Hi, next project for the catalogue: a palletizing robot arm with a gripper for closed cartons. The buyers are small packing shops and line builders. They set it up themselves and move it when a line changes. Plan on 300 a year. It has to carry 50 kg, gripper included, with the centre of mass up to 200 mm below the tool flange. Reach is 2.67 m from the turning axis to the wrist, with the tool pointing straight down. It should turn at 120°/s, raise and lower at 100°/s and spin the carton at 280°/s. It needs at least 150° of turn each way.

Cartons weigh up to 20 kg and measure 300 x 200 to 600 x 400 mm, with a taped seam along the top. They stand tight against each other, so only the top is free. Some arrive on a slope, so it must pick at 30° of tilt in any direction. Stacks go up to 2 m above the floor, at up to 2.1 m from the turning axis. A carton must not drop when power or air fails. Buyers also fit their own tools, so the flange is ISO 9409-1-80-6-M8.

It runs two shifts a day in halls full of cardboard dust. It gets 6 bar air through a 10 mm hose, and 400 V three-phase through our existing separate control cabinet. The floor is concrete, for M20 anchor studs, with 1.5 x 1 m free for the footing. Everything together stays under 1,200 kg. A forklift with 140 x 50 mm forks, or a crane, must be able to lift the arm off and put it back in the same place without teaching it again.

---

**From the pallet to the arm's length**

1. *Links.* Axis 2 lies 310 mm in front of axis 1, the upper arm is 1,100 mm long, and the wrist lies 1,240 mm along and 200 mm across from axis 3. Stretched out, that is 310 + 1,100 + √(1,240² + 200²) = 2,666 mm.

2. *A pedestal.* The cups' lips hang 489 mm below the wrist centre, so a 2 m stack needs the wrist at 2.49 m. Standing on the floor, axis 2 would be at 575 mm, and the stack at 2.1 m would lie √(1.79² + 1.91²) = 2.62 m away. The arm has 2.36 m beyond axis 2, so that fails. A 950 mm pedestal cuts the distance to 2.03 m. Its height comes from the 30° tilt up there, with the cups turned back towards the robot. Axis 5 bends the tool at most 120° from the forearm, so the forearm must not rise. The wrist then lies 2.03 m in front of axis 2 and 0.90 m above it, on a line that rises 24°. The bend at the elbow takes off 18° and the forearm's 200 mm across 9°, so the forearm dips: 24 − 18 − 9 = −3°. On 850 mm it would rise by 26 − 15 − 9 = 2°, and the tilt would end at 28°.

3. *Six axes in series.* A four-axis arm with a parallelogram keeps its flange level with fewer motors, but cannot pick at 30° of tilt. Six axes can.

**Holding 50 kg without a balancer**

4. *Load on axis 2.* The estimated link masses are 155 kg for the upper arm, 73 for the elbow with its motors, 57 for the forearm and 17 for the swinging body. Stretched out, they and the load ask 9.81 × (67 × 2.36 + 57 × 1.97 + 73 × 1.1 + 155 × 0.5) ≈ 4,200 N m. The reducer is rated at 4,400. A balancer would relieve it but adds a moving unit to maintain, so I leave it out unless the weighed links use up the thin margin.

5. *Drives.* All are AC servo motors with brakes and multi-turn encoders, on cycloidal reducers whose own bearings carry the joints; axis 5 has a ball bearing in its other ear as well. Motor torque is before losses.
   - Axis 1: 2,550 N m rated; motor 28.6 × 150 = 4,290. The stretched arm, about 1,050 kg m², reaches 120°/s in 0.9 s at the rated torque.
   - Axis 2: needs 4,200; rated 4,400; motor 35 × 171 = 5,985.
   - Axis 3: needs 9.81 × (67 × 1.26 + 57 × 0.87) ≈ 1,310; rated 1,600; motor 19.1 × 156 = 2,980.
   - Axes 4 and 5: need 50 × 9.81 × 0.4 plus the swinging body, about 210; rated 290 and 245; motors 385 and 436.
   - Axis 6: spins 50 kg spread over 600 x 400 mm, 2.2 kg m². Reaching 280°/s in 0.1 s takes 108 N m at the flange, where 205 is rated. The motor gives 295, but must also speed up the gear train, so such a start draws on its peak torque.

6. *Iron near the base, aluminium beyond the elbow.* Base, turret and upper arm are ductile iron for stiffness. Elbow housing, forearm and wrist are A356, because their mass loads axis 2 at a long lever.

7. *Upper arm on one side.* It bolts to the right of both reducers, so each of its hubs needs one bolt circle, and there is no second bearing to align. The forearm's plane lies 235 mm off, which twists the arm by about 200 × 9.81 × 0.235 = 460 N m. Between the hubs it is therefore a closed box, 225 mm deep and 126 wide at its waist.

**Driving a wrist from the elbow**

8. *Three motors on the elbow.* Motors 5 and 6 at the wrist would save the long shafts. Each weighs 6 kg, and moving them out adds 12 × 9.81 × 1.26 ≈ 150 N m to an axis with 200 to spare. They stay on the elbow, and two concentric shafts run through the forearm.

9. *Whirling.* The inner shaft is 17 mm thick and turns at 2,870 rpm. On its end bearings alone, 813 mm apart, it would whirl near 3,100 rpm. A middle bearing cuts the longest span to 456 mm and lifts that to about 9,800.

10. *Gears in the ears.* Bevel pairs turn both drives outwards. Spur trains of 40, 70 and 60 teeth, module 2, bridge the 240 mm to the wrist centre. Shims under the bearing sleeves set the bevel pairs.

**Stops, cables and lifting**

11. *Stops.* Axes 1 and 2 have polyurethane buffers on tough steel posts. They stand the drives' peak: 6,300 / 0.248 = 25 kN and 11,000 / 0.197 = 56 kN. Yielding at 750 MPa, axis 1's pin in the base starts to fold at 25³ / 6 × 750 / 58 = 34 kN and axis 2's post at 30³ / 6 × 750 / 42 = 80 kN. In an overrun at speed the post or pin folds and is renewed.

12. *Cables.* The harness rises loosely through axis 1's hollow, with at least 0.95 m between grips to twist in. It then runs in conduit to the shoulder, inside the upper arm and out to the elbow. Air hose and signal cable follow the forearm outside, with loops for axes 4 to 6. Power and encoder connectors differ in size, so they cannot be swapped.

13. *Lifting.* Two pockets of 200 x 100 x 6 mm tube take the forks; beside the screw heads 161 x 88 mm stays clear. Each pocket has two lifting eyes. A round and a diamond pin under the foot bring the arm back to its place.

**Taking a carton by its top**

14. *Suction.* A clamp needs gaps beside the carton, and there are none. Fourteen cups pull 14 × 66 = 924 N, 4.7 times the weight of 20 kg, and cover 258 x 138 mm. A 1 mm restrictor in each lets the four middle cups lie open on the seam: they leak 4 × 7.5 = 30 l/min, and the ejector draws 53; the other ten still pull 660 N.

15. *Failures.* Without current the air valve stays open and suction goes on. Without air a non-return valve closes, which holds the carton only while every cup seals.

**Making 300 a year**

- Links and wrist covers: sand castings with cores, milled at their joints. Welded boxes would need the same seats cut after distortion. The castings ask for draft, 3 mm of machining stock and even walls.
- Pedestal: sawn square tube between cut plates, welded; the robot's seat is faced afterwards.
- Spur gears: 16MnCr5, hobbed and case-hardened, with ground bores.
- Shafts and sleeves: turned, with their fits ground in one holding; the long inner shaft is sawn from ground bar.
- Flat covers and the outlet bracket: laser-cut plate.
- Suction body: an extrusion.
- Bought: motors, reducers, bevel gears, bearings, seals, connectors, cups, ejector and valve.

**Building it up**

1. Weld and anchor the pedestal.
2. Join base, reducer 1, cable tube and turret; bolt them down.
3. Fit motor 1, reducer 2, motor 2, axis 2's stops and the upper arm.
4. Build forearm and wrist on a bench. The middle bearing goes in before the tubes are pressed on.
5. Fit reducer 3 and motor 3 to the elbow housing, then the forearm, then the three wrist motors; bolt this to the upper arm.
6. Pull in the harness; fit hub covers and fork pockets.
7. Fill with grease, set the zeros with a 6 mm gauge in the notches, and fit the gripper by six screws.

In service, grease goes in and out through plugs. Either of two backup cells keeps the encoder counts while the other is changed.

**Checked against the brief**

- 50 kg at 2.67 m, tool down: not yet shown, as 4,200 of 4,400 N m at rest is too close for estimated masses. With the flange pointing forward at full stretch nothing is left. The links must be weighed before release and, if too heavy, lightened or balanced.
- Speeds: to be tested. The gearing gives them at up to 3,000 rpm, twice the large motors' rated speed. Raising the full load stretched at 100°/s takes 4,200 × 1.75 = 7.3 kW from a 5.5 kW motor, so only in short moves. Its torque at that speed and its heat over a shift have to be worked out; if either fails, the motor must be larger.
- Turn: met, 170° each way; the stop meets at about 172°.
- Stack: met, 2.03 m of the arm's 2.36. 30° tilt: within the joints' travel; at the top of the farthest stack, with the cups turned back towards the robot, it ends just short of 33°. Holding cartons of 14 kg and more at that tilt: missed. A 20 kg carton pulls 20 × 9.81 × sin 30° = 98 N sideways, and the estimate below allows 12 × 6 = 72. That is for 12 kg on fourteen cups, which leaves 33 − 12 × 9.81 / 14 = 25 N of each cup's halved pull; 20 kg on ten cups, with the seam open, leave 33 − 20 × 9.81 × cos 30° / 10 = 16, so only 72 × 16 / 25 = 46 N are allowed; 14 kg leave 21 and pull 69 N, where 72 × 21 / 25 = 60 are allowed. The outer rows of cups must move apart, but a carton 200 mm wide ends that at 150 mm instead of 88, which gives 46 × 150 / 88 = 78 N. Stronger cups must give the rest, on slopes along the carton too; their pull has to be worked out.
- Cartons of 20 kg: held at rest. Peeling limits fast moves: by estimate, with every cup sealed, 12 kg stands 6 m/s² sideways, and only 7 kg the fastest swing at full reach. The controller slows down for heavier ones, which misses 120°/s there; the stronger cups must be sized for its 2.67 × 2.09² = 11.7 m/s² too.
- Held without power: provided for while the hall's air lasts. Without air: missed when a cup lies open on the seam, because the vacuum then leaks away within seconds; with all cups sealed, holding time to be tested. An air tank at the pedestal, with its own non-return valve, a pressure switch and a cock to empty it before the robot is moved, must feed the ejector until the arm has set the carton down; its volume has to be worked out. If a power cut stops the compressor too, the arm cannot set it down and the tank only delays the fall, so the guard gate gets a lock that a spring keeps shut without current; from inside it opens by hand.
- ISO flange: met at its recess and threads. A pin pressed into the dowel hole would stand out 10 mm, and every tool would need a hole for it. The gripper's pin is therefore pressed into its spacer, and the flange's hole, reamed so that a pin slides in, stays open for other tools. The rim is Ø139, where the standard has 100, so a tool must centre in the recess. Is that enough for your buyers' tools? If not, the flange must get a 100 mm step.
- 400 V and 6 bar: met by the motors, the ejector and the 10 mm inlet. Can your cabinet supply 10 kVA and six drives, the largest peaking at 30 A?
- Footing: met, 1.3 x 0.8 m, with holes for eight M20 studs. Their pull in an emergency stop, and the concrete it asks for, are still to be calculated.
- Mass: 900 to 1,000 kg by estimate, to be weighed.
- Forks and crane: the forks fit, 140 x 50 mm in 161 x 88; lifting and return to place to be tested.
- Two shifts in dust: gear rooms are closed; life to be calculated for the reducers, then tested. The spur gears' flanks are not ground after hardening, which is coarse for 13 m/s; a supplier must grind them.
- 300 a year: the processes suit it; not costed.

Other trade-offs: reducer 4's tilting moment limits acceleration with the full 50 kg, axes 3 to 6 have no hard stops, and some casting edges need filing by hand. Axis 3 swings the full load and must get buffered stops like axis 2's, sized for its peak torque; their mass eats into axis 2's margin.

I have yet to draw the tank, the wider rows of stronger cups and axis 3's stops, so the model below lacks them. I won't release it without all three.

design.py (build123d, millimetres) builds the pieces and their assembly, and ends with product, the parts list, where each made piece names the folder of its shop programs. Its other words: bodies: what moves as one, the first standing still; joins: how the copies of a body hold; joints: a tree, each at 0 in the pose drawn; couples: gears, screws, belts and cables; cables: drawn only; order: each copy with the way it comes from, and how far; show: about six seconds of the product at work; stands: false if it is held, hung or bolted down; mounted: what a wall, door or bench holds; yearly: how many are made in a year; spec: the ratings, loads, sizes and flows of such a product; drives: what moves each axis; tools: tool points with their payload. Part 1 of 5:

FILE: design.py
"""Six-axis palletizing robot, 50 kg at 2.67 m, on its pedestal and with a suction gripper for cartons."""

import math
from bisect import bisect
from collections import defaultdict
from functools import cache
from itertools import accumulate
from typing import NamedTuple

from build123d import *


# ---------------------------------------------------------------- kinds of feature

PITCH = {3: 0.5, 4: 0.7, 5: 0.8, 6: 1, 8: 1.25, 10: 1.5, 12: 1.75, 16: 2, 20: 2.5}  # ISO 261, coarse
CLEAR = {3: 3.4, 4: 4.5, 5: 5.5, 6: 6.6, 8: 9, 10: 11, 12: 13.5, 16: 17.5, 20: 22}  # ISO 273, medium
HEAD = {3: (5.5, 2.5), 4: (7, 3), 5: (8.5, 4), 6: (10, 5), 8: (13, 6), 10: (16, 8), 12: (18, 10), 16: (24, 14), 20: (30, 17)}  # ISO 4762: head, key
SINK = {4: 8, 5: 10, 6: 11, 8: 15, 10: 18, 12: 20, 16: 26, 20: 39}  # counterbores and spot faces
POINT, JIG_POINT = math.tan(math.radians(20)), math.tan(math.radians(31))  # the points of 140 and 118 degree drills, per mm of radius
STOCK = 3  # left on castings for machining
DRAFT = 1.2
EDGE = 0.5  # chamfer on the cut edges of large pieces that a hand meets; small pieces are tumbled, and a casting's edges that no cutter reaches are filed before priming
PLAY = 0.04  # off the diameter of a pilot
RUN = 0.1  # off the diameter of what runs inside a bought unit
SLIP = 0.02  # off the diameter of a shaft in a keyed hub
TIGHT = 0.02  # off a bore that grips a dowel or an idler's bearing
SNUG = 0.01  # by which a thin bearing's ring is gripped, or left free to float
EASE = 0.15  # on a seat over 300 across
PRESS = 0.05  # on a ground spigot or post that is pressed in
FREE = 0.03  # on a reamed hole that slides over a dowel
CENTRE = [(0, 0)]


def top(z, x=0, y=0):
    return Plane((x, y, z), (1, 0, 0), (0, 0, 1))


def under(z, x=0, y=0):
    return Plane((x, y, z), (1, 0, 0), (0, 0, -1))


def near(y, x=0, z=0):
    """A face that looks to the robot's right."""
    return Plane((x, y, z), (1, 0, 0), (0, -1, 0))


def far(y, x=0, z=0):
    return Plane((x, y, z), (1, 0, 0), (0, 1, 0))


def front(x, y=0, z=0):
    return Plane((x, y, z), (0, 1, 0), (1, 0, 0))


def back(x, y=0, z=0):
    return Plane((x, y, z), (0, 1, 0), (-1, 0, 0))


def polar(r, angle, x=0, y=0):
    return x + r * math.cos(math.radians(angle)), y + r * math.sin(math.radians(angle))


def ring(count, circle, start=None):
    """Points on a pitch circle; the first lies half a step from x."""
    return [polar(circle / 2, (180 / count if start is None else start) + 360 * k / count) for k in range(count)]


def four(u, v):
    return [(u, v), (-u, v), (-u, -v), (u, -v)]


class Holes(NamedTuple):
    """Holes that go into a face: "drill", "flat" (a flat-bottomed drill), "ream" or "tap". sink: diameter and height of a counterbore above that face. edge: chamfer of the mouth."""

    plane: Plane
    points: list
    d: float
    depth: float
    kind: str = "drill"
    sink: tuple = ()
    fine: float = 0
    point: float = POINT
    edge: float = 0

    @property
    def pitch(self):
        return self.fine or PITCH[self.d]

    @property
    def drill(self):
        """Diameter and full depth of the drill."""
        if self.kind == "tap":
            return round(self.d - self.pitch + 0.001, 1), self.depth + 3 * self.pitch
        if self.kind == "ream":
            return round(self.d - (0.2 if self.d < 13 else 0.5), 1), self.depth + 1
        return self.d, self.depth

    @property
    def profile(self):
        d, deep = self.drill
        steps = [(self.d / 2, -self.depth), (d / 2, -self.depth)] if d < self.d else []
        mouth = [(0, self.sink[1]), (self.sink[0] / 2, self.sink[1]), (self.sink[0] / 2, 0)] if self.sink else [(0, 0)]
        rim = [(self.d / 2 + self.edge, 0), (self.d / 2, -self.edge)] if self.edge else [(self.d / 2, 0)]
        return [*mouth, *rim, *steps, (d / 2, -deep), (0, -deep - self.point * d / 2 * (self.kind != "flat"))]

    def places(self, lift=0):
        return [self.plane.location * Pos(u, v, lift) for u, v in self.points]

    def threads(self):
        return [{"male": False, "d": self.d, "pitch": self.pitch, "from": list(a.position), "to": list(b.position)} for a, b in zip(self.places(), self.places(-self.depth))]


def tapped(plane, points, size, depth, sink=(), fine=0):
    return Holes(plane, points, size, depth, "tap", sink, fine)


def passing(plane, points, size, grip, sunk=0):
    """Clearance holes through grip; the screws' heads lie on the face, sunk below the surface."""
    return Holes(plane, points, CLEAR[size], grip + 1, "drill", (SINK[size], sunk) if sunk else ())


class Seat(NamedTuple):
    """A round milled face or bore with its floor on plane. cored: as cast above the floor; void: open in the floor; lead: chamfer of a fit."""

    plane: Plane
    d: float
    rise: float
    void: float = 0
    cored: float = 0
    lead: float = 0

    @property
    def profile(self):
        r = self.d / 2
        mouth = [(r, self.rise - self.lead), (r + self.lead, self.rise)] if self.lead else [(r, self.rise)]
        return [(0, 0), (r, 0), *mouth, (0, self.rise)]


class Flat(NamedTuple):
    """A milled face or pocket about the plane's origin; without a corner radius the cutter runs out all round."""

    plane: Plane
    w: float
    h: float
    rise: float
    corner: float = 0


GREASE, GREASE_RING, GREASE_WAY = (16, 1.5), (16.2, 20, 1.5), 9  # DIN 908 plugs on DIN 7603 rings; every gear room has an inlet and an outlet
TAPER_PLUG = (10, 1, 8)  # DIN 906, flush: thread, pitch, length
NOTCH = (16, 6, 5)  # length, width, depth. At an axis' zero a 6 mm gauge drops into a notch on each of its two links


def grease_port(plane, sunk, depth=15):
    return tapped(plane, CENTRE, GREASE[0], depth, (24, sunk), GREASE[1])


def grease_way(port, depth):
    return Holes(port.plane, CENTRE, GREASE_WAY, depth)


def flush_port(plane, wall, points=CENTRE):
    return tapped(plane, points, TAPER_PLUG[0], wall + 2, fine=TAPER_PLUG[1])


def zero_notch(plane, across=False):
    """Runs out over the edge of a face, along the plane's x or across it."""
    length, width, depth = NOTCH
    return Flat(plane.offset(-depth), *((width, length) if across else (length, width)), depth + 1, width / 2 - 0.01)


# ---------------------------------------------------------------- axes and links

PEDESTAL = 950  # floor to foot; lets the cups tilt back by 30 degrees on the farthest 2 m stack
SHOULDER_X, SHOULDER_Z = 310, 575  # axis 2 from axis 1 and above the foot
ARM = 1100  # axis 2 to axis 3
OFFSET = 200  # axis 3 to axis 4
REACH = 1240  # along axis 4 to the wrist centre
HAND = 200  # wrist centre to the tool flange
LEAN, DIP = 36, 45  # as it stands: upper arm from upright, forearm below level

BASE = Pos(0, 0, PEDESTAL)
UPPER = BASE * Pos(SHOULDER_X, 0, SHOULDER_Z) * Rot(0, LEAN - 90, 0)
ELBOW = UPPER * Pos(ARM, 0, 0) * Rot(0, 90 - LEAN + DIP, 0)
FORE = ELBOW * Pos(0, 0, OFFSET)
SWING = FORE * Pos(REACH, 0, 0) * Rot(0, -DIP, 0)
TOOL = SWING * Pos(0, 0, -HAND)

# ---------------------------------------------------------------- bought drives


class Reducer(NamedTuple):
    """A two-stage cycloidal unit. Its carrier's output face is z = 0 and its body lies below; bolts are (count, circle, size)."""

    name: str
    ratio: float
    flange: float
    body: float
    carrier: float
    bore: float
    length: float
    nose: float  # the case begins so far behind the output face
    seat: float  # and its flange so far
    thick: float
    case_bolts: tuple
    carrier_bolts: tuple
    through: bool  # the carrier's bolts pass through it from behind
    seal: float  # bore of the O-ring in the output face; it lies outside the bolts where their heads stand in grease
    grams: tuple  # case, carrier, input

    @property
    def case_ring(self):
        return ring(*self.case_bolts[:2])

    @property
    def carrier_ring(self):
        return ring(*self.carrier_bolts[:2])

    @property
    def carrier_holes(self):
        size = self.carrier_bolts[2]
        if self.through:
            return passing(under(size + 1 - self.length), self.carrier_ring, size, self.length - size - 1, size + 2)
        return tapped(top(0), self.carrier_ring, size, 1.5 * size + 4)


REDUCER_1 = Reducer("hollow cycloidal reducer 260C, 37.5 to 1, 2550 N m", 37.5, 410, 352, 312, 104, 116, 9, 21, 22, (16, 382, 12), (12, 284, 12), True, 258, (22000, 37000, 4500))
REDUCER_2 = Reducer("cycloidal reducer 450N, 171 to 1, 4400 N m", 171, 325, 280, 245, 32, 125, 8, 27, 24, (16, 304, 12), (12, 200, 16), False, 140, (15500, 31500, 1100))
REDUCER_3 = Reducer("cycloidal reducer 160N, 156 to 1, 1600 N m", 156, 238, 204, 176, 32, 104, 8, 23, 20, (16, 222, 8), (12, 140, 12), False, 100, (7000, 14500, 1100))
REDUCER_4 = Reducer("hollow cycloidal reducer 50C, 32.5 to 1, 490 N m, tilting moment 1760 N m and 3520 in an emergency stop", 32.5, 222, 176, 140, 68, 76, 7, 21, 14, (12, 204, 8), (8, 112, 10), True, 128, (6000, 6500, 1100))
REDUCER_5 = Reducer("cycloidal reducer 25N, through bolts, 41 to 1, 245 N m", 41, 133, 113, 94, 36, 62, 7, 44, 12, (12, 123, 5), (9, 72, 8), True, 84, (1500, 2200, 400))
REDUCER_6 = Reducer("cycloidal reducer 25N, tapped carrier, 41 to 1, 245 N m", 41, 133, 113, 94, 30, 62, 7, 44, 12, (12, 123, 5), (12, 66, 6), False, 46, (1500, 2300, 300))
PILOT = 5  # a carrier stands so deep in the link that it drives
CORD, GLAND, GLAND_DEPTH = 3, 4, 2.4  # O-rings and their grooves


class Key(NamedTuple):
    """A DIN 6885 key and its depths in shaft and hub; form A has round ends, form B square ones."""

    w: float
    h: float
    length: float
    shaft: float
    hub: float
    form: str = "A"


KEY_5, KEY_6 = Key(5, 5, 16, 3, 2.3, "B"), Key(6, 6, 14, 3.5, 2.8)  # the small one bears 27 MPa at the wrist's rated torque, 68 at its peak
KEY_IN = KEY_5.length / 2 + 0.2  # its middle from the shaft's end


class Frame(NamedTuple):
    """A servo motor's flange and shaft. The flange's face is z = 0, the shaft points to +z, the sockets stand on +x."""

    square: float
    thick: float
    pilot: float
    circle: float
    screw: int
    shaft: float
    tip: float
    collar: float
    key: Key
    encoder: tuple
    socket: float  # the power socket's thread


class Motor(NamedTuple):
    name: str
    frame: Frame
    length: float
    grams: tuple  # case, rotor
    encoder_turn: float = 0


FRAME_180 = Frame(180, 18, 114.3, 200, 12, 35, 79, 10, Key(10, 8, 56, 5, 3.3), (95, 55), 28)
FRAME_100 = Frame(100, 12, 95, 115, 8, 22, 45, 5, Key(6, 6, 28, 3.5, 2.8), (72, 35), 23)
BUILT_IN = "with thermal protector, 24 V spring brake and 17-bit multi-turn absolute encoder"
MOTOR_1 = Motor(f"AC servo motor 180 frame 400 V 4.5 kW 28.6 N m, {BUILT_IN}", FRAME_180, 240, (18500, 6000))
MOTOR_2 = Motor(f"AC servo motor 180 frame 400 V 5.5 kW 35 N m, {BUILT_IN}", FRAME_180, 240, (20500, 7000), 90)
MOTOR_3 = Motor(f"AC servo motor 180 frame 400 V 3 kW 19.1 N m, {BUILT_IN}", FRAME_180, 195, (14500, 4500))
WRIST_MOTOR = Motor(f"AC servo motor 100 frame 400 V 1.5 kW 4.8 N m, {BUILT_IN}", FRAME_100, 150, (4700, 1300))
MOTOR_PILOT = 3
MOTOR_SEAL = 120
SCREW_BOSS = [(0, -33), (10, -33), (22, -21), (0, -21)]  # under each screw of a large motor, from its face; keeps the hole shut against the grease
SMALL_SOCKET = 16
PLUGS = {28: (38, 22, 68, 55), 23: (28, 14, 26, 36), 16: (22, 10, 20, 30)}  # by thread: the nut's diameter and height, the outlet's height and length
PLUG_PITCH = {28: 1.5, 23: 1, 16: 1.5}
MOTOR_FLUTE, MOTOR_FLUTES = (5, 2), (-46, -34, 34, 46)  # along each side of a large motor's stator


class Bearing(NamedTuple):
    name: str
    bore: float
    outside: float
    width: float


B6203 = Bearing("BEARING 6203", 17, 40, 12)
B6803 = Bearing("BEARING 6803", 17, 26, 5)
B6908 = Bearing("sealed deep groove ball bearing 6908-2RS, 40 x 62 x 12", 40, 62, 12)
B6810 = Bearing("sealed deep groove ball bearing 6810-2RS, 50 x 65 x 7", 50, 65, 7)
B6812 = Bearing("sealed deep groove ball bearing 6812-2RS C3, 60 x 78 x 10", 60, 78, 10)
B6816 = Bearing("deep groove ball bearing 6816, 80 x 100 x 10", 80, 100, 10)

# ---------------------------------------------------------------- pedestal

FLOOR_PLATE = (1300, 800, 20)
TOP_PLATE = (600, 600, 30)
FOOT_SEAT = (510, 2)  # width and depth of the strip that is faced after welding
TOP_PLATE_UNDER = FOOT_SEAT[1] - TOP_PLATE[2]
TOP_PLATE_EDGE = FOOT_SEAT[1] + EDGE  # the upper edges stay broken where the strip is faced
LEG, LEG_WALL, LEG_AT = 120, 5, 232
LEG_LENGTH = PEDESTAL - FLOOR_PLATE[2] + TOP_PLATE_UNDER
PLATE_CORNER = 10
ANCHORS = four(590, 340) + four(420, 290)  # for M20 studs in the hall's concrete; these and their nuts belong to the site and are left out
WASHER_20 = (21, 37, 3)
VENTS = four(LEG_AT, LEG_AT)  # let the welded legs breathe
FOOT_BOLTS = four(150, 215) + four(215, 150)  # their threads end 12 from the legs' walls, clear of the 6 mm fillet welds
FOOT_DOWELS = [(205, 205), (-205, -205)]  # a round pin and a diamond pin, both m6 and 0.009 to 0.038 tight in the plate
DOWEL, DIAMOND_LAND = (12, 40), 2.5
ACCESS, ACCESS_COVER, ACCESS_SCREWS = 304, 340, ring(6, 324)  # opens the first reducer and the harness from below
TOP_PLATE_HOLD = Holes(top(FOOT_SEAT[1]), four(130, 280) + four(45, 280), CLEAR[6], TOP_PLATE[2] / 2 + 1, edge=EDGE)  # hold it while it is faced
TOP_PLATE_HOLDS = TOP_PLATE_HOLD, TOP_PLATE_HOLD._replace(plane=under(TOP_PLATE_UNDER))  # drilled half way from each side
TOP_PLATE_CUTS = dict(
    seat=Flat(top(0), TOP_PLATE[0] + 10, *FOOT_SEAT),
    bolts=tapped(top(0), FOOT_BOLTS, 20, TOP_PLATE[2] + 5),
    dowels=Holes(top(0), FOOT_DOWELS, DOWEL[0] - TIGHT, TOP_PLATE[2] + 2, "ream"),
    access=tapped(under(TOP_PLATE_UNDER), ACCESS_SCREWS, 6, 12),
)

# ---------------------------------------------------------------- base

FOOT, FOOT_HEIGHT, FOOT_CORNER = 490, 32, 45
BASE_TOP = 245
BASE_CONE = [(0, 20), (241, 20), (241, 31), (234, 42), (213.5, 243), (209, BASE_TOP + STOCK), (0, BASE_TOP + STOCK)]
BASE_ROOM = [(0, -50), (212, -50), (214, -STOCK), (214, 24), (221, 40), (206, 196), (173, 214), (173, 252), (170, 300), (0, 300)]
BOX_FACE, BOX_FRONT, BOX_WIDTH, BOX_HEIGHT = -392, -302, 294, 163  # the connector box
NECK_WIDTH, NECK_HEIGHT = 262, 197
TOWER = (-365, -275, 112, 267)  # the stop tower: back, front, width, top
TUNNEL = [(-370, 12), (-150, 12), (-150, 184), (-300, 184), (-300, 150), (-370, 150)]
TOWER_ROOM = (58, 82, 210)  # length, width, roof
TOWER_NOTCH = (-306, 84, 224)  # leaves the stop pin room to fold: back, width, floor
BOX_MIDDLE, BOX_MOUTH = 82, (220, 112)
# The stop pin is tough, not hard. It stands the drive's peak, 25 kN; in an overrun it folds at 45 kN and takes 1.7 kJ, buffer and brake the rest of 2.4 kJ, and is renewed
STOP_PIN, STOP_PIN_HEAD, STOP_PIN_Z, STOP_PIN_SEAT = (25, 127), (32, 5), 243, -357
STOP_PIN_GRIP = TOWER_NOTCH[0] - STOP_PIN_SEAT
STOP_PIN_PROFILE = [(0, -STOP_PIN[1]), (STOP_PIN[0] / 2 - 0.1, -STOP_PIN[1], 1.5), (STOP_PIN[0] / 2 - 0.1, -STOP_PIN_GRIP - 22), ((STOP_PIN[0] + PRESS) / 2, -STOP_PIN_GRIP - 20), ((STOP_PIN[0] + PRESS) / 2, 0), (STOP_PIN_HEAD[0] / 2, 0, 0.5), (STOP_PIN_HEAD[0] / 2, STOP_PIN_HEAD[1], 0.5), (0, STOP_PIN_HEAD[1])]
PANEL = (280, 152, 6)  # the connector plate
PANEL_SCREWS = four(128, 67) + [(0, 67), (0, -67), (128, 0), (-128, 0)]
HARNESS_PLATE, HARNESS_PLATE_AT, HARNESS_PLATE_SCREWS = (70, 268, 6), (-200, 0, 13), [(u, v) for u in (-22, 8) for v in (124, -124)]  # carries the harness's two clamps between the rear foot bolts
BASE_CUTS = dict(
    foot=Flat(under(0, (BOX_FACE + FOOT / 2) / 2), 660, 500, 2 * STOCK),
    face=Seat(top(BASE_TOP), 440, STOCK + 1, void=336),
    pilot=Seat(top(205), REDUCER_1.body + 2 * EASE, BASE_TOP - 205, void=346, lead=1),
    reducer=tapped(top(BASE_TOP), REDUCER_1.case_ring, 12, 22),
    bolts=passing(top(FOOT_HEIGHT - 2), FOOT_BOLTS, 20, FOOT_HEIGHT - 2, 4),
    dowels=Holes(under(0), [(u, -v) for u, v in FOOT_DOWELS], DOWEL[0] + FREE, FOOT_HEIGHT + 2, "ream"),
    recess=Flat(under(HARNESS_PLATE_AT[2], HARNESS_PLATE_AT[0]), HARNESS_PLATE[0] + 2, HARNESS_PLATE[1] + 2, HARNESS_PLATE_AT[2], 10),
    harness_plate=tapped(under(HARNESS_PLATE_AT[2], HARNESS_PLATE_AT[0]), HARNESS_PLATE_SCREWS, 6, 10),
    box=Flat(back(BOX_FACE, 0, BOX_MIDDLE), 310, 176, 6),
    panel=tapped(back(BOX_FACE, 0, BOX_MIDDLE), PANEL_SCREWS, 6, 13),
    stop=Holes(back(STOP_PIN_SEAT, 0, STOP_PIN_Z), CENTRE, STOP_PIN[0], STOP_PIN_GRIP + 3, "ream", (STOP_PIN_HEAD[0] + 2, 9)),
    zero_notch=zero_notch(top(BASE_TOP, -214)),
)


class Connector(NamedTuple):
    """A heavy-duty connector, by the pitch of its housing's screws, and its place on the plate as seen from behind with y down."""

    pitch: float
    at: tuple

    @property
    def screws(self):
        return four(self.pitch / 2, 16)

    @property
    def cutout(self):
        return self.pitch - 17, 35


CONNECTORS = POWER, ENCODERS = Connector(130, (-49, -29)), Connector(83, (72.5, -29))  # sizes 24B and 10B: neither hood fits the other's housing
UNION_THREAD = (16, 1.5)
AIR_INLET, EARTHS, WASHER_6 = (-88, 32), [(-58, 22), (-38, 42)], 1.6  # an earth stud inside and one outside
HATCH, HATCH_AT, HATCH_OPENING, HATCH_SCREWS = (128, 60, 5), (45, 28), (104, 48), four(58, 22)  # the battery hatch carries the board
BOARD, BOARD_SCREWS, BOARD_GAP = (100, 44, 1.6), four(45, 17), 6
BOARD_HOLE, BOARD_CORNER, BOARD_PLUG = 3.2, 2, (43, 0)
CELLS = [(-11, 10), (-11, -10)]  # two AA holders
HOLDER_PEG, HOLDER_PEGS = 2.64, [(x + 23.25 * side, y - 6 * side) for x, y in CELLS for side in (1, -1)]
PANEL_HOLES = dict(
    connectors=tapped(top(PANEL[2]), [(c.at[0] + u, c.at[1] + v) for c in CONNECTORS for u, v in c.screws], 4, PANEL[2] + 2),
    hatch=tapped(top(PANEL[2], *HATCH_AT), HATCH_SCREWS, 4, PANEL[2] + 2),
    air=tapped(top(PANEL[2]), [AIR_INLET], UNION_THREAD[0], PANEL[2] + 3, fine=UNION_THREAD[1]),
    earth=tapped(top(PANEL[2]), EARTHS, 6, PANEL[2] + 2),
)
HATCH_HOLES = tapped(top(HATCH[2]), BOARD_SCREWS, 3, HATCH[2] + 2)

# ---------------------------------------------------------------- turret, in the base's frame

CARRIER_1 = BASE_TOP + REDUCER_1.seat + REDUCER_1.thick
TURRET_FACE = CARRIER_1 - PILOT
GEARS_1 = (2.5, 24, 96)  # module, pinion, centre gear
MOTOR_1_Y, MOTOR_1_Z = GEARS_1[0] * (GEARS_1[1] + GEARS_1[2]) / 2, 430
GEAR_1_Z, GEAR_1_WIDTH = 340, 25
HUB_BEARING_Z = 371
CARRIER_2, MOTOR_2_Y = -139, 75
SEAT_2 = CARRIER_2 + REDUCER_2.seat + REDUCER_2.thick
BAND_FACE = -130
TURRET_DISC = [(0, 270), (215, 270), (215, 312), (208, 320), (150, 329), (140, 340), (138, 408), (124, 421), (0, 431)]
COLUMN = [  # z, back, front, near, far
    (281, 60, 200, -90, 110),
    (325, 65, 285, -98, 180),
    (385, 88, 368, -80, 212),
    (440, 107, 436, -70, 208),
    (500, 113, 478, -67, 165),
    (545, 120, 494, -67, 126),
    (762, 123, 497, -67, 108),
]
COLUMN_ROUND, COLUMN_FULL = 187, (3, 5)
COLUMN_ROOM = [(322, 100, 258, -80, 160), (385, 103, 348, -66, 196), (440, 121, 416, -56, 193), (474, 124, 436, -54, 170), (525, 131, 440, -54, 122)]
SHOULDER_WALL = [(0, -120), (172, -120), (176, -20), (176, 36), (151, 58), (156, 260), (0, 260)]  # what the column's core leaves standing
GEAR_WALL = [(0, 300), (139, 300), (139, 424, 20), (0, 424)]  # and round the gear room
WING_ROOM, WING_ROOM_Z = (108, 36, 104), 334  # behind the right fork pocket
CORE_HOLE = (192, 358, 24)  # through the column behind the fork pockets
WING, WING_HALF, WING_TOP = 245, 104, 363
GUSSET, GUSSET_SIDES = [(-62, 410), (150, 612), (150, 410)], (-60, 48)
GUSSET_ROOM, GUSSET_WALL = [(48, 428), (140, 428), (140, 580), (48, 493)], 14
CHIN = [(170, 277.5), (276, 277.5), (276, 330), (170, 330)]
SCOOP = [(0, 66), (128, 66), (136, 74), (143, 260), (0, 260)]
GEAR_ROOM = [(0, 215), (203, 245), (203, 300), (196, 307), (172, 307), (166, 300), (166, TURRET_FACE - STOCK), (126, TURRET_FACE - STOCK), (126, 396), (114, 408), (68, 408), (62, 400), (62, 368), (32, 368), (32, 540), (0, 548)]
PINION_ROOM = (172, 110, 320, 396)  # width, length, floor, roof
SHOULDER_ROOM = [(0, -175), (159, -175), (160, -133), (160, SEAT_2 - STOCK), (137, SEAT_2 - STOCK), (137, -52), (162, -40), (165, -14), (165, 30), (144, 46), (54, 46), (54, 80), (52, 125), (0, 125)]
SHOULDER_PAD, SHOULDER_PADS = 48, [polar(172, a, SHOULDER_X, SHOULDER_Z) for a in (80, 170, 335)]  # inside the wall; through them the risers feed reducer 2's seat
STOP_FACE, STOP_1_X = -67, 248
STOP_CIRCLE, STOP_ANGLES = 197, (205, 280)
STOPS_2 = [polar(STOP_CIRCLE, a) for a in STOP_ANGLES]
# A stop is a tough post, pressed into a boss, under a yellow polyurethane buffer. It stands axis 2's peak, 56 kN; in an overrun it folds by about 12 mm at 110 kN, and is pulled by its thread
STOP, BUFFER_END, BUFFER_EYE = (44, 62), 6, 20
POST, POST_SEAT, POST_BOSS = 30, 58, 64
POST_TOP = STOP[1] - BUFFER_END
STOP_PROFILE = [(0, -POST_SEAT), ((POST + PRESS) / 2, -POST_SEAT, 1), ((POST + PRESS) / 2, POST_TOP, 1), (0, POST_TOP)]
STOP_THREAD = tapped(top(POST_TOP), CENTRE, 12, 18)
STOP_PLANES = [under(TURRET_FACE, STOP_1_X), *(near(STOP_FACE, SHOULDER_X + x, SHOULDER_Z + z) for x, z in STOPS_2)]
POCKET_Z, POCKET_SCREWS = 325, four(75, 16)
OUTLET_2 = grease_port(far(MOTOR_2_Y - 1, SHOULDER_X, SHOULDER_Z - 106), 1)
COLUMN_DRAIN = Holes(front(302, 55, 330), CENTRE, 16, 62)  # at the floor of the column's hollow
TURRET_DRAINS = Holes(top(326), [polar(185, a) for a in (135, 180, 225)], 9, 24)  # air the ring over the first reducer's screws
TURRET_CUTS = dict(
    face=Flat(under(TURRET_FACE, 30), 520, 500, 7),
    pilot=Seat(under(CARRIER_1), REDUCER_1.carrier + EASE, PILOT, void=248, lead=1),
    reducer=tapped(under(CARRIER_1), REDUCER_1.carrier_ring, 12, 21),
    bearing=Seat(under(HUB_BEARING_Z + B6816.width + 1), B6816.outside + SNUG, 14, void=62, lead=0.5),
    relief=Seat(under(384), 90, 2, void=62),
    tube=Seat(under(428), 70, 44, void=62, lead=1),
    zero_notch_1=zero_notch(under(TURRET_FACE, -214)),
    pad_1=Flat(top(MOTOR_1_Z, 0, 157), 210, 206, 8, 10),
    pilot_1=Seat(top(394, 0, MOTOR_1_Y), FRAME_180.pilot, MOTOR_1_Z - 394, lead=0.5),
    motor_1=tapped(top(MOTOR_1_Z, 0, MOTOR_1_Y), ring(4, FRAME_180.circle), 12, 21),
    grease=grease_port(top(420, -88, -45), 8),
    band=Seat(near(BAND_FACE, SHOULDER_X, SHOULDER_Z), 350, STOCK + 1, void=316),
    seat_2=Seat(near(SEAT_2, SHOULDER_X, SHOULDER_Z), REDUCER_2.flange + 2, SEAT_2 - BAND_FACE, void=272, cored=318),
    pilot_2=Seat(near(-46, SHOULDER_X, SHOULDER_Z), REDUCER_2.body, -46 - SEAT_2, void=273, lead=1),
    reducer_2=tapped(near(SEAT_2, SHOULDER_X, SHOULDER_Z), REDUCER_2.case_ring, 12, 24),
    **{f"stop {k + 1}'s face": Seat(STOP_PLANES[k], STOP[0] + 4, 16) for k in (1, 2)},
    **{f"stop {k + 1}'s seat": Seat(plane.offset(-POST_SEAT), POST, POST_SEAT, lead=0.5) for k, plane in enumerate(STOP_PLANES)},
    zero_notch_2=zero_notch(near(BAND_FACE, SHOULDER_X + 167, SHOULDER_Z)),
    pad_2=Seat(far(MOTOR_2_Y, SHOULDER_X, SHOULDER_Z), 246, STOCK + 1, void=104),
    motor_pilot_2=Seat(far(42, SHOULDER_X, SHOULDER_Z), FRAME_180.pilot, MOTOR_2_Y - 42, void=107, lead=0.5),
    motor_2=tapped(far(MOTOR_2_Y, SHOULDER_X, SHOULDER_Z), ring(4, FRAME_180.circle), 12, 21),
    outlet_2=OUTLET_2,
    way_2=grease_way(OUTLET_2, 32),
    near_wing=Flat(near(-WING, 0, 320), 220, 90, STOCK + 1),
    near_pocket=tapped(near(-WING, 0, POCKET_Z), POCKET_SCREWS, 12, 23),
    far_wing=Flat(far(WING, 0, 357), 220, 166, STOCK + 1),
    far_pocket=tapped(far(WING, 0, POCKET_Z), POCKET_SCREWS, 12, 23),
)

# The cable tube hangs in the first reducer's carrier and is sealed there and in the turret; the leads slide and twist freely in the bush at its top
TUBE_D, TUBE_BORE, TUBE_LENGTH, TUBE_FLANGE, TUBE_SEALS_Z = 70, 58, 253, (104, 8), (11, 228)
BUSH_BORE = 52
HARNESS, CONDUIT = 30, 42.5  # the arm's harness, and the outside of the corrugated conduit NW 36 that sleeves it
TUBE_SCREWS = passing(under(-TUBE_FLANGE[1]), ring(4, 90), 5, TUBE_FLANGE[1])
TUBE_PROFILE = [(TUBE_BORE / 2, -TUBE_FLANGE[1], 2), (TUBE_FLANGE[0] / 2, -TUBE_FLANGE[1], 1), (TUBE_FLANGE[0] / 2, 0, 0.5), ((TUBE_D - 2 * PLAY) / 2, 0), ((TUBE_D - 2 * PLAY) / 2, TUBE_LENGTH, 1), (TUBE_BORE / 2, TUBE_LENGTH, 2)]
TUBE_GROOVES = [(z, GLAND, TUBE_D - 2 * GLAND_DEPTH) for z in TUBE_SEALS_Z]  # from, width, floor

POCKET, POCKET_WALL, POCKET_CORNER = (500, 200, 100), 6, 12  # fork pockets
EYE, EYE_HOLE, EYE_THICK, EYE_X, EYE_Z = (72, 152), 44, 12, 212, 78  # lifting eyes; the hole's place on the pocket
EYE_STRAP = (EYE[0], 85, 6)  # ties each eye to the pocket's top
BACKING_BAR = (420, 74, 15)  # spreads the screws' pull along the inside of the pocket's wall
CLAMP_AXIS, CLAMP_BODY, CLAMP_BORE, CLAMP_FOOT = 40, (60, 84), CONDUIT, (24, 90, 6)  # conduit clamps
CLAMP_SCREWS = [(0, 37), (0, -37)]
BLOCK_HEIGHT = 28
POCKET_CLAMPS = [Pos(-175, 45, POCKET[2] / 2) * Rot(0, 0, -35), Pos(14, -8, POCKET[2] / 2)]
POCKET_HOLES = dict(
    bolts=passing(near(POCKET[1] / 2 - POCKET_WALL), POCKET_SCREWS, 12, POCKET_WALL),
    driver=Holes(near(-POCKET[1] / 2), POCKET_SCREWS, 13.5, POCKET_WALL + 1, edge=EDGE),  # for a straight driver
    clamps=tapped(top(POCKET[2] / 2), [tuple((at * Pos(u, v, 0)).position)[:2] for at in POCKET_CLAMPS for u, v in CLAMP_SCREWS], 6, POCKET_WALL + 2),
)
BASE_CLAMP_AT = [(12, -50), (12, 50)]  # for the arm's harness, and for the leads of motors 1 and 2
HARNESS_CLAMP = tapped(top(0), [(x + u, y + v) for x, y in BASE_CLAMP_AT for u, v in CLAMP_SCREWS], 6, HARNESS_PLATE[2] + 2)
BLOCK_HOLES = passing(top(BLOCK_HEIGHT), CLAMP_SCREWS, 6, BLOCK_HEIGHT)

# ---------------------------------------------------------------- upper arm: x from axis 2 to axis 3

CARRIER_3 = -175
ARM_PARTING, ARM_WALL, ARM_FULL = 205, 10, (4, 5)
HUB_2, HUB_3 = 162, 126
ARM_ROWS = [  # x, front edge, back edge, inner face, outer face
    (-HUB_2, -HUB_2, HUB_2, 150, 230),
    (50, -156, 165, 150, 246),
    (140, -117, 168, 150, 272),
    (240, -80, 175, 152, 290),
    (340, -58, 181, 158, 296),
    (540, -42, 183, 172, 298),
    (745, -58, 178, 178, 298),
    (850, -80, 170, 180, 296),
    (950, -104, 157, 180, 288),
    (1040, -122, 140, 180, 268),
    (ARM + HUB_3, -HUB_3, HUB_3, 180, 250),
]
ARM_ROOM = [(218, *ARM_ROWS[3][1:]), *ARM_ROWS[4:8], (918, -90, 162, 180, 291)]
DOG, DOG_SPAN, DOG_END = 30, 26, -94  # the curved lug whose ends meet the stops of axis 2: width, half angle, face


class Hub(NamedTuple):
    """An end of the upper arm: its pad on the carrier, and the dished recess with bolts, cover and conduit clamp."""

    x: float
    reducer: Reducer
    carrier: float
    pad: float
    grip: float
    floor: float
    oval: tuple  # x, z, half length, half width, turn
    well: tuple  # the ring in which the bolts lie
    cover: float
    clamp: tuple  # x, z, turn
    notch: int  # the side of z on which its zero notch lies

    @property
    def clamp_at(self):
        return near(self.floor, *self.clamp[:2]).location * Rot(0, 0, self.clamp[2])

    @property
    def hold_down(self):
        """Sunk holes between the bolts, by which both hubs are screwed to the machine's table at once"""
        points = ring(6, self.reducer.carrier_bolts[1], 0)
        return Holes(far(self.carrier, self.x), points, CLEAR[6], self.grip + STOCK + 3), Holes(far(self.carrier, self.x), points, 14, 8, point=JIG_POINT)

    @property
    def cuts(self):
        size = self.reducer.carrier_bolts[2]
        return dict(
            face=Seat(far(self.carrier + PILOT, self.x), 2 * self.pad + 4, STOCK + 1),
            pilot=Seat(far(self.carrier, self.x), self.reducer.carrier, PILOT, lead=1),
            zero_notch=zero_notch(far(self.carrier + PILOT, self.x, self.notch * (self.pad - 3)), True),
            cover=Seat(near(self.floor, self.x), self.cover + 4, STOCK + 1),
            clamp=Seat(near(self.floor, *self.clamp[:2]), 96, STOCK + 1),
            bolts=passing(near(self.carrier - self.grip, self.x), self.reducer.carrier_ring, size, self.grip, STOCK + 1),
            grease=grease_port(near(self.floor + 5, self.x), 5),
            way=Holes(near(self.floor + 5, self.x), CENTRE, 13, self.carrier - self.floor),  # also lets a key reach the input gear's screw
            cover_screws=tapped(near(self.floor, self.x), COVER_SCREWS, 5, 11),
            clamp_screws=tapped(Plane(self.clamp_at), CLAMP_SCREWS, 6, 12),
        )


COVER_SCREWS, COVER_THICK = ring(4, 56), 3
HUBS = (
    Hub(0, REDUCER_2, CARRIER_2, 160, 28, -192, (36, 4, 180, 140, 8), (42, 116), 244, (158, 28, 20), -1),
    Hub(ARM, REDUCER_3, CARRIER_3, 123, 22, -216, (1066, 3, 146, 108, 0), (40, 83), 176, (982, 18, 180), 1),
)

# ---------------------------------------------------------------- elbow housing: x along the forearm, axis 3 at the origin

SEAT_3, MOTOR_3_Y, DRUM_FACE = CARRIER_3 + REDUCER_3.seat + REDUCER_3.thick, 18, -166
WRIST_MOTOR_X, WRIST_MOTOR_Y = 70, 104
SEAT_4 = 186
CARRIER_4 = SEAT_4 + REDUCER_4.seat + REDUCER_4.thick
ELBOW_DRUM = [(0, DRUM_FACE - STOCK), (127.5, DRUM_FACE - STOCK), (131, 0), (130, 16), (126, MOTOR_3_Y + STOCK), (0, MOTOR_3_Y + STOCK)]
ROLL_DRUM = [(0, 80), (94, 80), (104, 128), (111, 152), (111, SEAT_4 + STOCK), (0, SEAT_4 + STOCK)]
GEAR_CASE = [(0, 63, 156, 99), (163, 67, 151, 64)]  # y, back, front, half height
WEB, WEB_SIDES = [(96, -84), (182, 96), (150, 190), (74, 190), (56, 100)], (-88, 14)
TOP_PAD = (90, SEAT_4, 66, 318)  # back, front, half width, face
ELBOW_ROOM = [(0, -205), (116, -205), (117, DRUM_FACE - STOCK), (117, SEAT_3 - STOCK), (99, SEAT_3 - STOCK), (99, -96), (118, -80), (118, -22), (106, -10), (54, -10), (54, 22), (52, 60), (0, 60)]
ELBOW_PAD, ELBOW_PADS = 44, ring(3, 254, 90)  # inside the drum's wall; through them the risers feed reducer 3's seat
WEB_ROOM, WEB_ROOM_SIDES = [(96, -16), (118, -4), (154, 72), (150, 100), (56, 100)], (-76, -14)
GEAR_CASE_ROOM = (93, 143)
PINION_WAY = GEAR_CASE_ROOM[0] + 2 - WRIST_MOTOR_X  # the bores of motors 4 and 5 run through the rear wall
ROLL_ROOM = [(0, 252), (111, 222), (111, SEAT_4 + STOCK), (85, SEAT_4 + STOCK), (85, 112), (70, GEAR_CASE_ROOM[0]), (27, GEAR_CASE_ROOM[0]), (27, 30), (0, 22)]
REAR_BEARING_X = 83
ELBOW_CLAMP = top(TOP_PAD[3], 138, -42).location * Rot(0, 0, 90)
BRACKET_AT, BRACKET_SCREWS = (150, 34), [(20, 18), (20, -18)]
OUTLET_3 = grease_port(far(MOTOR_3_Y - 1, -104), 1)
GEAR_CASE_OUTLET = grease_port(far(168, 116, OFFSET - 20), 4)
ELBOW_CUTS = dict(
    drum=Seat(near(DRUM_FACE), 262, STOCK + 1, void=230),
    seat_3=Seat(near(SEAT_3), REDUCER_3.flange + 2, SEAT_3 - DRUM_FACE, void=196, cored=232),
    pilot_3=Seat(near(-91), REDUCER_3.body, -91 - SEAT_3, void=197, lead=1),
    reducer_3=tapped(near(SEAT_3), REDUCER_3.case_ring, 8, 18),
    pad_3=Seat(far(MOTOR_3_Y), 236, STOCK + 1, void=104),
    motor_pilot_3=Seat(far(-12), FRAME_180.pilot, MOTOR_3_Y + 12, void=107, lead=0.5),
    motor_3=tapped(far(MOTOR_3_Y), ring(4, FRAME_180.circle), 12, 20),
    motor_face=Flat(back(WRIST_MOTOR_X, 0, OFFSET + 26), 346, 168, 8, 10),
    pilot_4=Seat(back(GEAR_CASE_ROOM[0] + 2, WRIST_MOTOR_Y, OFFSET), FRAME_100.pilot, PINION_WAY, lead=0.5),
    pilot_5=Seat(back(GEAR_CASE_ROOM[0] + 2, -WRIST_MOTOR_Y, OFFSET), FRAME_100.pilot, PINION_WAY, lead=0.5),
    pilot_6=Seat(back(WRIST_MOTOR_X + 4, 0, OFFSET), FRAME_100.pilot, 4, void=52, lead=0.5),
    motors=tapped(back(WRIST_MOTOR_X, 0, OFFSET), [(y + u, v) for y in (WRIST_MOTOR_Y, -WRIST_MOTOR_Y, 0) for u, v in ring(4, FRAME_100.circle)], 8, 15),
    seat_4=Seat(front(SEAT_4, 0, OFFSET), 250, STOCK + 1, void=166),
    roll_pilot=Seat(front(GEAR_CASE_ROOM[1] - 2, 0, OFFSET), REDUCER_4.body, SEAT_4 - GEAR_CASE_ROOM[1] + 2, void=169, lead=1),
    bearing=Seat(front(WRIST_MOTOR_X + 3, 0, OFFSET), B6810.outside + SNUG, GEAR_CASE_ROOM[0] - WRIST_MOTOR_X - 3, void=52, lead=0.5),
    reducer_4=tapped(front(SEAT_4, 0, OFFSET), REDUCER_4.case_ring, 8, 18),
    pad=Flat(top(TOP_PAD[3], 138), 110, 146, 6),
    clamp=tapped(Plane(ELBOW_CLAMP), CLAMP_SCREWS, 6, 12),
    bracket=tapped(top(TOP_PAD[3], *BRACKET_AT), BRACKET_SCREWS, 6, 12),
    grease=grease_port(top(TOP_PAD[3] - 1, 118, 20), 1),
    way=Holes(top(TOP_PAD[3] - 1, 118, 20), CENTRE, 9, 42),
    outlet=GEAR_CASE_OUTLET,
    outlet_way=grease_way(GEAR_CASE_OUTLET, 26),
    outlet_3=OUTLET_3,
    way_3=grease_way(OUTLET_3, 34),
    zero_notch_3=zero_notch(near(DRUM_FACE, -124)),
    zero_notch_4=zero_notch(top(TOP_PAD[3], SEAT_4 - 2)),
)
BRACKET = (90, 60, 50, 4)  # the outlet bracket: length, width, height, thickness
BRACKET_PORTS = [(14, 30), (-14, 30)]  # air and signal

# ---------------------------------------------------------------- forearm and wrist fork: x along axis 4

ROOT, WRIST = CARRIER_4 - PILOT, 915
FOREARM_ROOT, FOREARM_STEP, FOREARM_WALL = 94, 290, 10
FOREARM_LINE = [(89, FOREARM_STEP + 4), (79, 350), (72, 420), (69, 520), (70, 620), (76, 720), (86, 820), (90, 885)]  # radius, x
WRIST_FLANGE = 90
WRIST_BOLTS = [polar(77, a + turn) for a in (60, 90, 120) for turn in (0, 180)]
WRIST_DOWEL, WRIST_DOWEL_AT = (8, 20), [polar(77, 30)]
CLIP_X, CLIP_Y = (520, 680), 80  # hose clips on the left side
SHAFT_SEAL = (50, 72, 8)  # keeps the elbow's grease out of the forearm
FOREARM_CUTS = dict(
    root=Seat(back(ROOT), 2 * FOREARM_ROOT + 6, STOCK + 1, void=54),
    pilot=Seat(back(CARRIER_4), REDUCER_4.carrier, PILOT, void=54, lead=1),
    seal=Seat(back(CARRIER_4 + SHAFT_SEAL[2] + 0.5), SHAFT_SEAL[1], SHAFT_SEAL[2] + 0.5, void=54, lead=0.5),
    reducer=tapped(back(CARRIER_4), REDUCER_4.carrier_ring, 10, 21),
    spigot=Seat(front(WRIST + 6), 70, STOCK + 1, void=48),
    bolts=tapped(front(WRIST), WRIST_BOLTS, 10, 22),
    dowel=Holes(front(WRIST), WRIST_DOWEL_AT, WRIST_DOWEL[0] - TIGHT, WRIST_DOWEL[1] / 2, "ream"),
    clips=tapped(far(CLIP_Y), [(x, 0) for x in CLIP_X], 6, 11, (24, STOCK + 1)),
    zero_notch=zero_notch(back(ROOT, 0, FOREARM_ROOT), True),
)
SPIGOT = (B6908.outside - 2 * PLAY, 6)  # pilots the fork and shuts its bearings in

CROSS = 1000  # the cross shafts and the apex of their bevel gears
WRIST_GEARS = (2, 40, 70, 60)  # module, driver, idler, wheel
IDLER = CROSS + WRIST_GEARS[0] * (WRIST_GEARS[1] + WRIST_GEARS[2]) / 2
EAR_IN, EAR_OUT, EAR_BACK, EAR_FRONT = 78, 104, 84, 94
SLEEVE_SEAT = 92  # each bearing sleeve's flange lies so far from its bevel gear's apex
SHIM = 0.5  # under each sleeve's flange; picked from 0.3 to 0.8 to set its bevel pair's backlash
THROAT, FORK_DECK, FORK_FLANGE = 1098, 56, 16
FORK_ROOM = (950, 1086, 58, 46)  # back, front, half width, half height
WINDOW_X, WINDOW, WINDOW_COVER, WINDOW_SCREWS = 1014, (112, 86), (138, 146, 3), four(60, 65)
COVER_HEIGHT, COVER_WALL, COVER_GRIP = 36, 5, 14
COVER_BOLTS = [(x, s * z) for x, z in ((-42, 58), (45, 73), (178, 78), (298, 58)) for s in (1, -1)]
COVER_PORTS, COVER_BOSS = [(147, -26), (296, 0)], (22, 12)  # grease inlet and outlet; diameter and depth of their bosses
COVER_CLIP = (180, 54)  # the left cover carries the last hose clip


class Sleeve(NamedTuple):
    """A bearing sleeve for a short bevel shaft; z = 0 is its flange's seat."""

    d: float
    mount: float  # its nose from the bevel gear's apex
    web: float  # the bevel gear's front from the apex

    @property
    def nose(self):
        return self.mount - SLEEVE_SEAT

    @property
    def screws(self):
        return ring(4, self.d + 15)

    @property
    def profile(self):
        r, seat = (self.d - SLIP) / 2, B6203.outside / 2
        inner, outer = self.nose + B6203.width, SLEEVE_FLANGE - B6203.width
        return [(seat, self.nose, 0.5), (r, self.nose, 1), (r, 0), (self.d / 2 + 15, 0, 0.5), (self.d / 2 + 15, SLEEVE_FLANGE, 0.5), (seat, SLEEVE_FLANGE, 0.5), (seat, outer), (17.5, outer), (17.5, inner), (seat, inner)]

    @property
    def ends(self):
        return self.web + 0.5 - SLEEVE_SEAT, GEAR_FACE + GEAR_WIDTH - 0.5 - SLEEVE_SEAT

    @property
    def shaft_profile(self):
        r, (a, b) = (SHAFT - SLIP / 2) / 2, self.ends
        inner, outer = self.nose + B6203.width, SLEEVE_FLANGE - B6203.width
        return [(0, a), (r, a, 0.5), (r, inner), (11, inner, 0.3), (11, outer, 0.3), (r, outer), (r, b, 0.5), (0, b)]

    @property
    def keys(self):
        return self.ends[0] + KEY_IN, self.ends[1] - KEY_IN


SHAFT, SLEEVE_FLANGE = 17, 10
GEAR_FACE, GEAR_WIDTH = 112, 12  # the spur trains lie so far from the forearm's axis
LARGE_SLEEVE, SMALL_SLEEVE = Sleeve(80, 55, 32), Sleeve(60, 36, 17.5)
LARGE_BEVEL, SMALL_BEVEL = (2.5, 30, 13), (2, 22, 9)  # module, teeth, face
CARRIER_5 = SLEEVE_SEAT - REDUCER_5.seat
IDLER_SPIGOT = (14, 8)


def ear_cuts(face, side, rear, forward):
    """An ear's joint face, its seats for the cross shaft's sleeve and at the wrist centre, and the idler's hole."""
    cuts = dict(
        face=Flat(face(side * EAR_OUT, (CROSS + REACH) / 2 + 5), 430, 200, 6),
        cover=tapped(face(side * EAR_OUT, CROSS), COVER_BOLTS, 5, 13),
        idler=Holes(face(side * EAR_OUT, IDLER), CENTRE, IDLER_SPIGOT[0], IDLER_SPIGOT[1] + 1, "ream"),
        idler_screw=tapped(face(side * (EAR_OUT - IDLER_SPIGOT[1]), IDLER), CENTRE, 6, 20),
    )
    for name, x, (d, flange, points, size, seat), inner in (("rear", CROSS, rear, FORK_ROOM[2]), ("forward", REACH, forward, EAR_IN)):
        cuts[name + " seat"] = Seat(face(side * seat, x), flange + 2, EAR_OUT - seat, void=d - 7)
        cuts[name + " bore"] = Seat(face(side * (inner - 1), x), d, seat - inner + 1, void=d - 7, lead=0.5)
        cuts[name + " screws"] = tapped(face(side * seat, x), points, size, 16 if x == REACH else 13)
    return cuts


SLEEVE_FITS = {s: (s.d, s.d + 30, s.screws, 6, SLEEVE_SEAT - SHIM) for s in (LARGE_SLEEVE, SMALL_SLEEVE)}
NEAR_EAR = ear_cuts(near, -1, SLEEVE_FITS[SMALL_SLEEVE], SLEEVE_FITS[SMALL_SLEEVE])
FAR_EAR = ear_cuts(far, 1, SLEEVE_FITS[LARGE_SLEEVE], (REDUCER_5.body, REDUCER_5.flange, REDUCER_5.case_ring, 5, SLEEVE_SEAT))
FORK_CUTS = dict(
    flange=Seat(back(WRIST), 2 * WRIST_FLANGE + 6, STOCK + 1, void=52),
    bearings=Seat(back(WRIST + SPIGOT[1] + 2 * B6908.width), B6908.outside, SPIGOT[1] + 2 * B6908.width, void=53, lead=0.5),
    bolts=passing(back(WRIST), WRIST_BOLTS, 10, FORK_FLANGE),
    dowel=Holes(back(WRIST), [(u, -v) for u, v in WRIST_DOWEL_AT], WRIST_DOWEL[0], WRIST_DOWEL[1] / 2 + 2, "ream"),
    upper_bolt_seats=Flat(top(FORK_DECK, WRIST + FORK_FLANGE + 14), 28, 152, 38, 10),
    lower_bolt_seats=Flat(under(1 - FORK_DECK, WRIST + FORK_FLANGE + 14), 28, 152, 39, 10),
    deck=Flat(top(FORK_DECK, WRIST + FORK_FLANGE + 92), 180, 152, STOCK + 1, 10),
    window=tapped(top(FORK_DECK, WINDOW_X), WINDOW_SCREWS, 5, 11),
    grease=grease_port(front(THROAT - 2), 3),
    outlet=grease_port(under(-FORK_DECK - 5, WINDOW_X), 4, 19),
    zero_notch=zero_notch(front(REACH + EAR_FRONT, EAR_IN + 2)),
)
COVER_CUTS = dict(
    face=Flat(under(0, (REACH - CROSS) / 2 + 5), 430, 200, STOCK + 1),
    bolts=passing(top(COVER_GRIP), COVER_BOLTS, 5, COVER_GRIP, COVER_HEIGHT - COVER_GRIP + 1),
    grease=flush_port(top(COVER_HEIGHT), COVER_BOSS[1], COVER_PORTS),
    clip=tapped(top(COVER_HEIGHT), [COVER_CLIP], 6, 10),
)

# ---------------------------------------------------------------- swinging body: the wrist centre at the origin, the flange below

BARREL, BARREL_HALF, NOSE, NOSE_END = 72, 71, 75, -158
CARRIER_6 = -184
SEAT_6 = CARRIER_6 + REDUCER_6.seat + REDUCER_6.thick
NOSE_OUTLINE = [(0, NOSE_END - STOCK), (NOSE, NOSE_END - STOCK), (NOSE, -114), (68, -62), (60, 0), (0, 0)]
NOSE_ROOM = [(0, -215), (NOSE, -195), (NOSE, NOSE_END - STOCK), (64.5, NOSE_END - STOCK), (64.5, SEAT_6 - STOCK), (50, SEAT_6 - STOCK), (50, -SLEEVE_SEAT - STOCK), (27, -SLEEVE_SEAT - STOCK), (27, 0), (0, 0)]

BARREL_ROOM = [(0, -128), (BARREL, -108), (BARREL, -BARREL_HALF - STOCK), (33, -BARREL_HALF - STOCK), (33, -34), (29, -28), (29, 16), (21, 24), (0, 24)]
BARREL_HOLLOW = (58, -52, 20, -30)  # radius, from, to, floor
REDUCER_ROOM = [(0, 128), (BARREL, 108), (BARREL, BARREL_HALF + STOCK), (59, BARREL_HALF + STOCK), (59, 53), (0, 53)]
RETAINER, RETAINER_SCREWS, RETAINED_FIT = (72, 104, 2), ring(6, 92), 0.04  # a ring shuts in the 6812, whose seat stays tight over 50 K of warming
SWING_PORTS = [flush_port(front(BARREL, -16), BARREL - BARREL_HOLLOW[0]), flush_port(back(-NOSE, 0, -110), 26)]  # the bevel room's outlet and reducer 6's inlet
SWING_CUTS = dict(
    nose=Seat(under(NOSE_END), 2 * NOSE + 6, STOCK + 1, void=126),
    seat=Seat(under(SEAT_6), REDUCER_6.flange + 2, SEAT_6 - NOSE_END, void=98, cored=127),
    pilot=Seat(under(SEAT_6 + 8), REDUCER_6.body, 8, void=98, lead=0.5),
    reducer=tapped(under(SEAT_6), REDUCER_6.case_ring, 5, 12),
    sleeve_seat=Seat(under(SHIM - SLEEVE_SEAT), SMALL_SLEEVE.d + 34, STOCK + 1, void=52),
    sleeve=Seat(under(-34), SMALL_SLEEVE.d, SLEEVE_SEAT - SHIM - 34, void=53, lead=0.5),
    sleeve_screws=tapped(under(SHIM - SLEEVE_SEAT), SMALL_SLEEVE.screws, 6, 13),
    near_face=Seat(near(-BARREL_HALF), 2 * BARREL + 6, STOCK + 1, void=64),
    bearing=Seat(near(B6812.width - BARREL_HALF), B6812.outside - RETAINED_FIT, B6812.width, void=64, lead=0.5),
    relief=Seat(near(B6812.width + 2 - BARREL_HALF), 70, 2, void=64),
    retainer=tapped(near(-BARREL_HALF), RETAINER_SCREWS, 4, 10),
    far_face=Seat(far(BARREL_HALF), 2 * BARREL + 6, STOCK + 1, void=114),
    carrier=Seat(far(CARRIER_5), REDUCER_5.carrier, PILOT, lead=0.5),
    carrier_bolts=tapped(far(CARRIER_5), REDUCER_5.carrier_ring, 8, 14),
    grease=grease_port(top(BARREL - 5, 0, -16), 5),
    zero_notch_5=zero_notch(far(NOSE - 1, 0, -EAR_FRONT - 2), True),
    zero_notch_6=zero_notch(under(NOSE_END, NOSE - 4)),
)

# The tool flange, z = 0 on its face: ISO 9409-1-80-6-M8
FLANGE_D, FLANGE_THICK, FLANGE_HEIGHT = 139, HAND + CARRIER_6, HAND + NOSE_END - 2
ISO_RING, ISO_PILOT, ISO_DOWEL = ring(6, 80), (50, 6), (8, 20)
RIM_RING = ring(6, 118)  # a second circle, whose screws are reached beside the gripper's spacer
FLANGE_PROFILE = [(0, ISO_PILOT[1]), (ISO_PILOT[0] / 2, ISO_PILOT[1]), (ISO_PILOT[0] / 2, 0, 0.5), (FLANGE_D / 2, 0, 1), (FLANGE_D / 2, FLANGE_HEIGHT, 1), (58.5, FLANGE_HEIGHT, 1), (58.5, FLANGE_THICK + PILOT), (REDUCER_6.carrier / 2, FLANGE_THICK + PILOT, 0.5), (REDUCER_6.carrier / 2, FLANGE_THICK), (0, FLANGE_THICK)]
FLANGE_HOLES = dict(
    carrier=passing(under(7), REDUCER_6.carrier_ring, 6, FLANGE_THICK - 7, 7),
    tool=tapped(under(0), ISO_RING, 8, FLANGE_THICK + 3),
    rim=tapped(under(0), RIM_RING, 8, 14),
    grease=flush_port(under(ISO_PILOT[1]), FLANGE_THICK - ISO_PILOT[1]),  # reducer 6's outlet
    zero_notch=zero_notch(under(0, FLANGE_D / 2 + 2)),
    dowel=Holes(under(0), [(-40, 0)], ISO_DOWEL[0] + FREE, ISO_DOWEL[1] / 2 + 2, "ream"),  # open for any tool's pin
    second_dowel=Holes(under(0), [(42, 0)], 6, 10, "ream"),
)



class Gear(NamedTuple):
    """A spur gear's blank as (r, z, chamfer), and where its teeth lie. A tooth and the keyway point along +x."""

    module: float
    teeth: int
    face: tuple
    profile: list
    bore: float
    key: Key = None
    holes: tuple = ()
    grooves: tuple = ()  # in its bore


def tip(module, teeth):
    return module * (teeth + 2) / 2


def pinion(module, teeth, bore, hub, start, face, end, key, well=()):
    """A gear on a keyed hub; land: the hub's end touches only the shoulder or inner ring behind it; well: diameter and floor of a counterbore for its end screw."""
    r, (a, b) = tip(module, teeth), face
    beyond = [(hub / 2, b), (hub / 2, end, 0.5)] if end > b else []
    land = [(bore / 2 + 2, start), (bore / 2 + 2, start + 1), (hub / 2, start + 1, 0.5)]
    mouth = [(well[0] / 2, end, 0.5), (well[0] / 2, well[1]), (bore / 2, well[1], 0.5)] if well else [(bore / 2, end, 0.5)]
    return Gear(module, teeth, face, [(bore / 2, start, 0.5), *land, (hub / 2, a), (r, a, 0.5), (r, b, 0.5), *beyond, *mouth], bore, key)


BACKLASH = 0.05  # off each tooth: 0.1 in a mesh
GEARS_4, GEARS_5 = (2, 30, 74), (2, 42, 62)  # module, pinion, wheel
PLANE_4, PLANE_5 = (116, 130), (96, 110)  # where they lie along the forearm
SLEEVE_1 = (134, 86, 114, 74)  # the first reducer's input flange: outside, pilot, screws, bore
SLEEVE_4 = (88, 60, 74, 54)
PINION_1 = pinion(*GEARS_1[:2], FRAME_180.shaft, 52, FRAME_180.collar, (MOTOR_1_Z - GEAR_1_Z - GEAR_1_WIDTH - 1, MOTOR_1_Z - GEAR_1_Z + 1), MOTOR_1_Z - GEAR_1_Z + 1, FRAME_180.key)
PINION_4 = pinion(*GEARS_4[:2], FRAME_100.shaft, 46, FRAME_100.collar, tuple(x - WRIST_MOTOR_X for x in PLANE_4), PLANE_4[1] - WRIST_MOTOR_X, FRAME_100.key, (32, FRAME_100.tip + 2))
PINION_5 = pinion(*GEARS_5[:2], FRAME_100.shaft, 38, FRAME_100.collar, tuple(x - WRIST_MOTOR_X for x in PLANE_5), FRAME_100.tip + 1, FRAME_100.key)
WHEEL_5 = pinion(GEARS_5[0], GEARS_5[2], B6810.bore, 62, REAR_BEARING_X + B6810.width, PLANE_5, PLANE_5[1], KEY_6)
WRIST_FACE = (GEAR_FACE - SLEEVE_SEAT, GEAR_FACE + GEAR_WIDTH - SLEEVE_SEAT)
WRIST_PINION = pinion(*WRIST_GEARS[:2], SHAFT, 32, SLEEVE_FLANGE, WRIST_FACE, WRIST_FACE[1], KEY_5)
WRIST_WHEEL = pinion(WRIST_GEARS[0], WRIST_GEARS[3], SHAFT, 32, SLEEVE_FLANGE, WRIST_FACE, WRIST_FACE[1], KEY_5)
HUB_TOP, HUB_JOURNAL = HUB_BEARING_Z + B6816.width - GEAR_1_Z, B6816.bore + SNUG
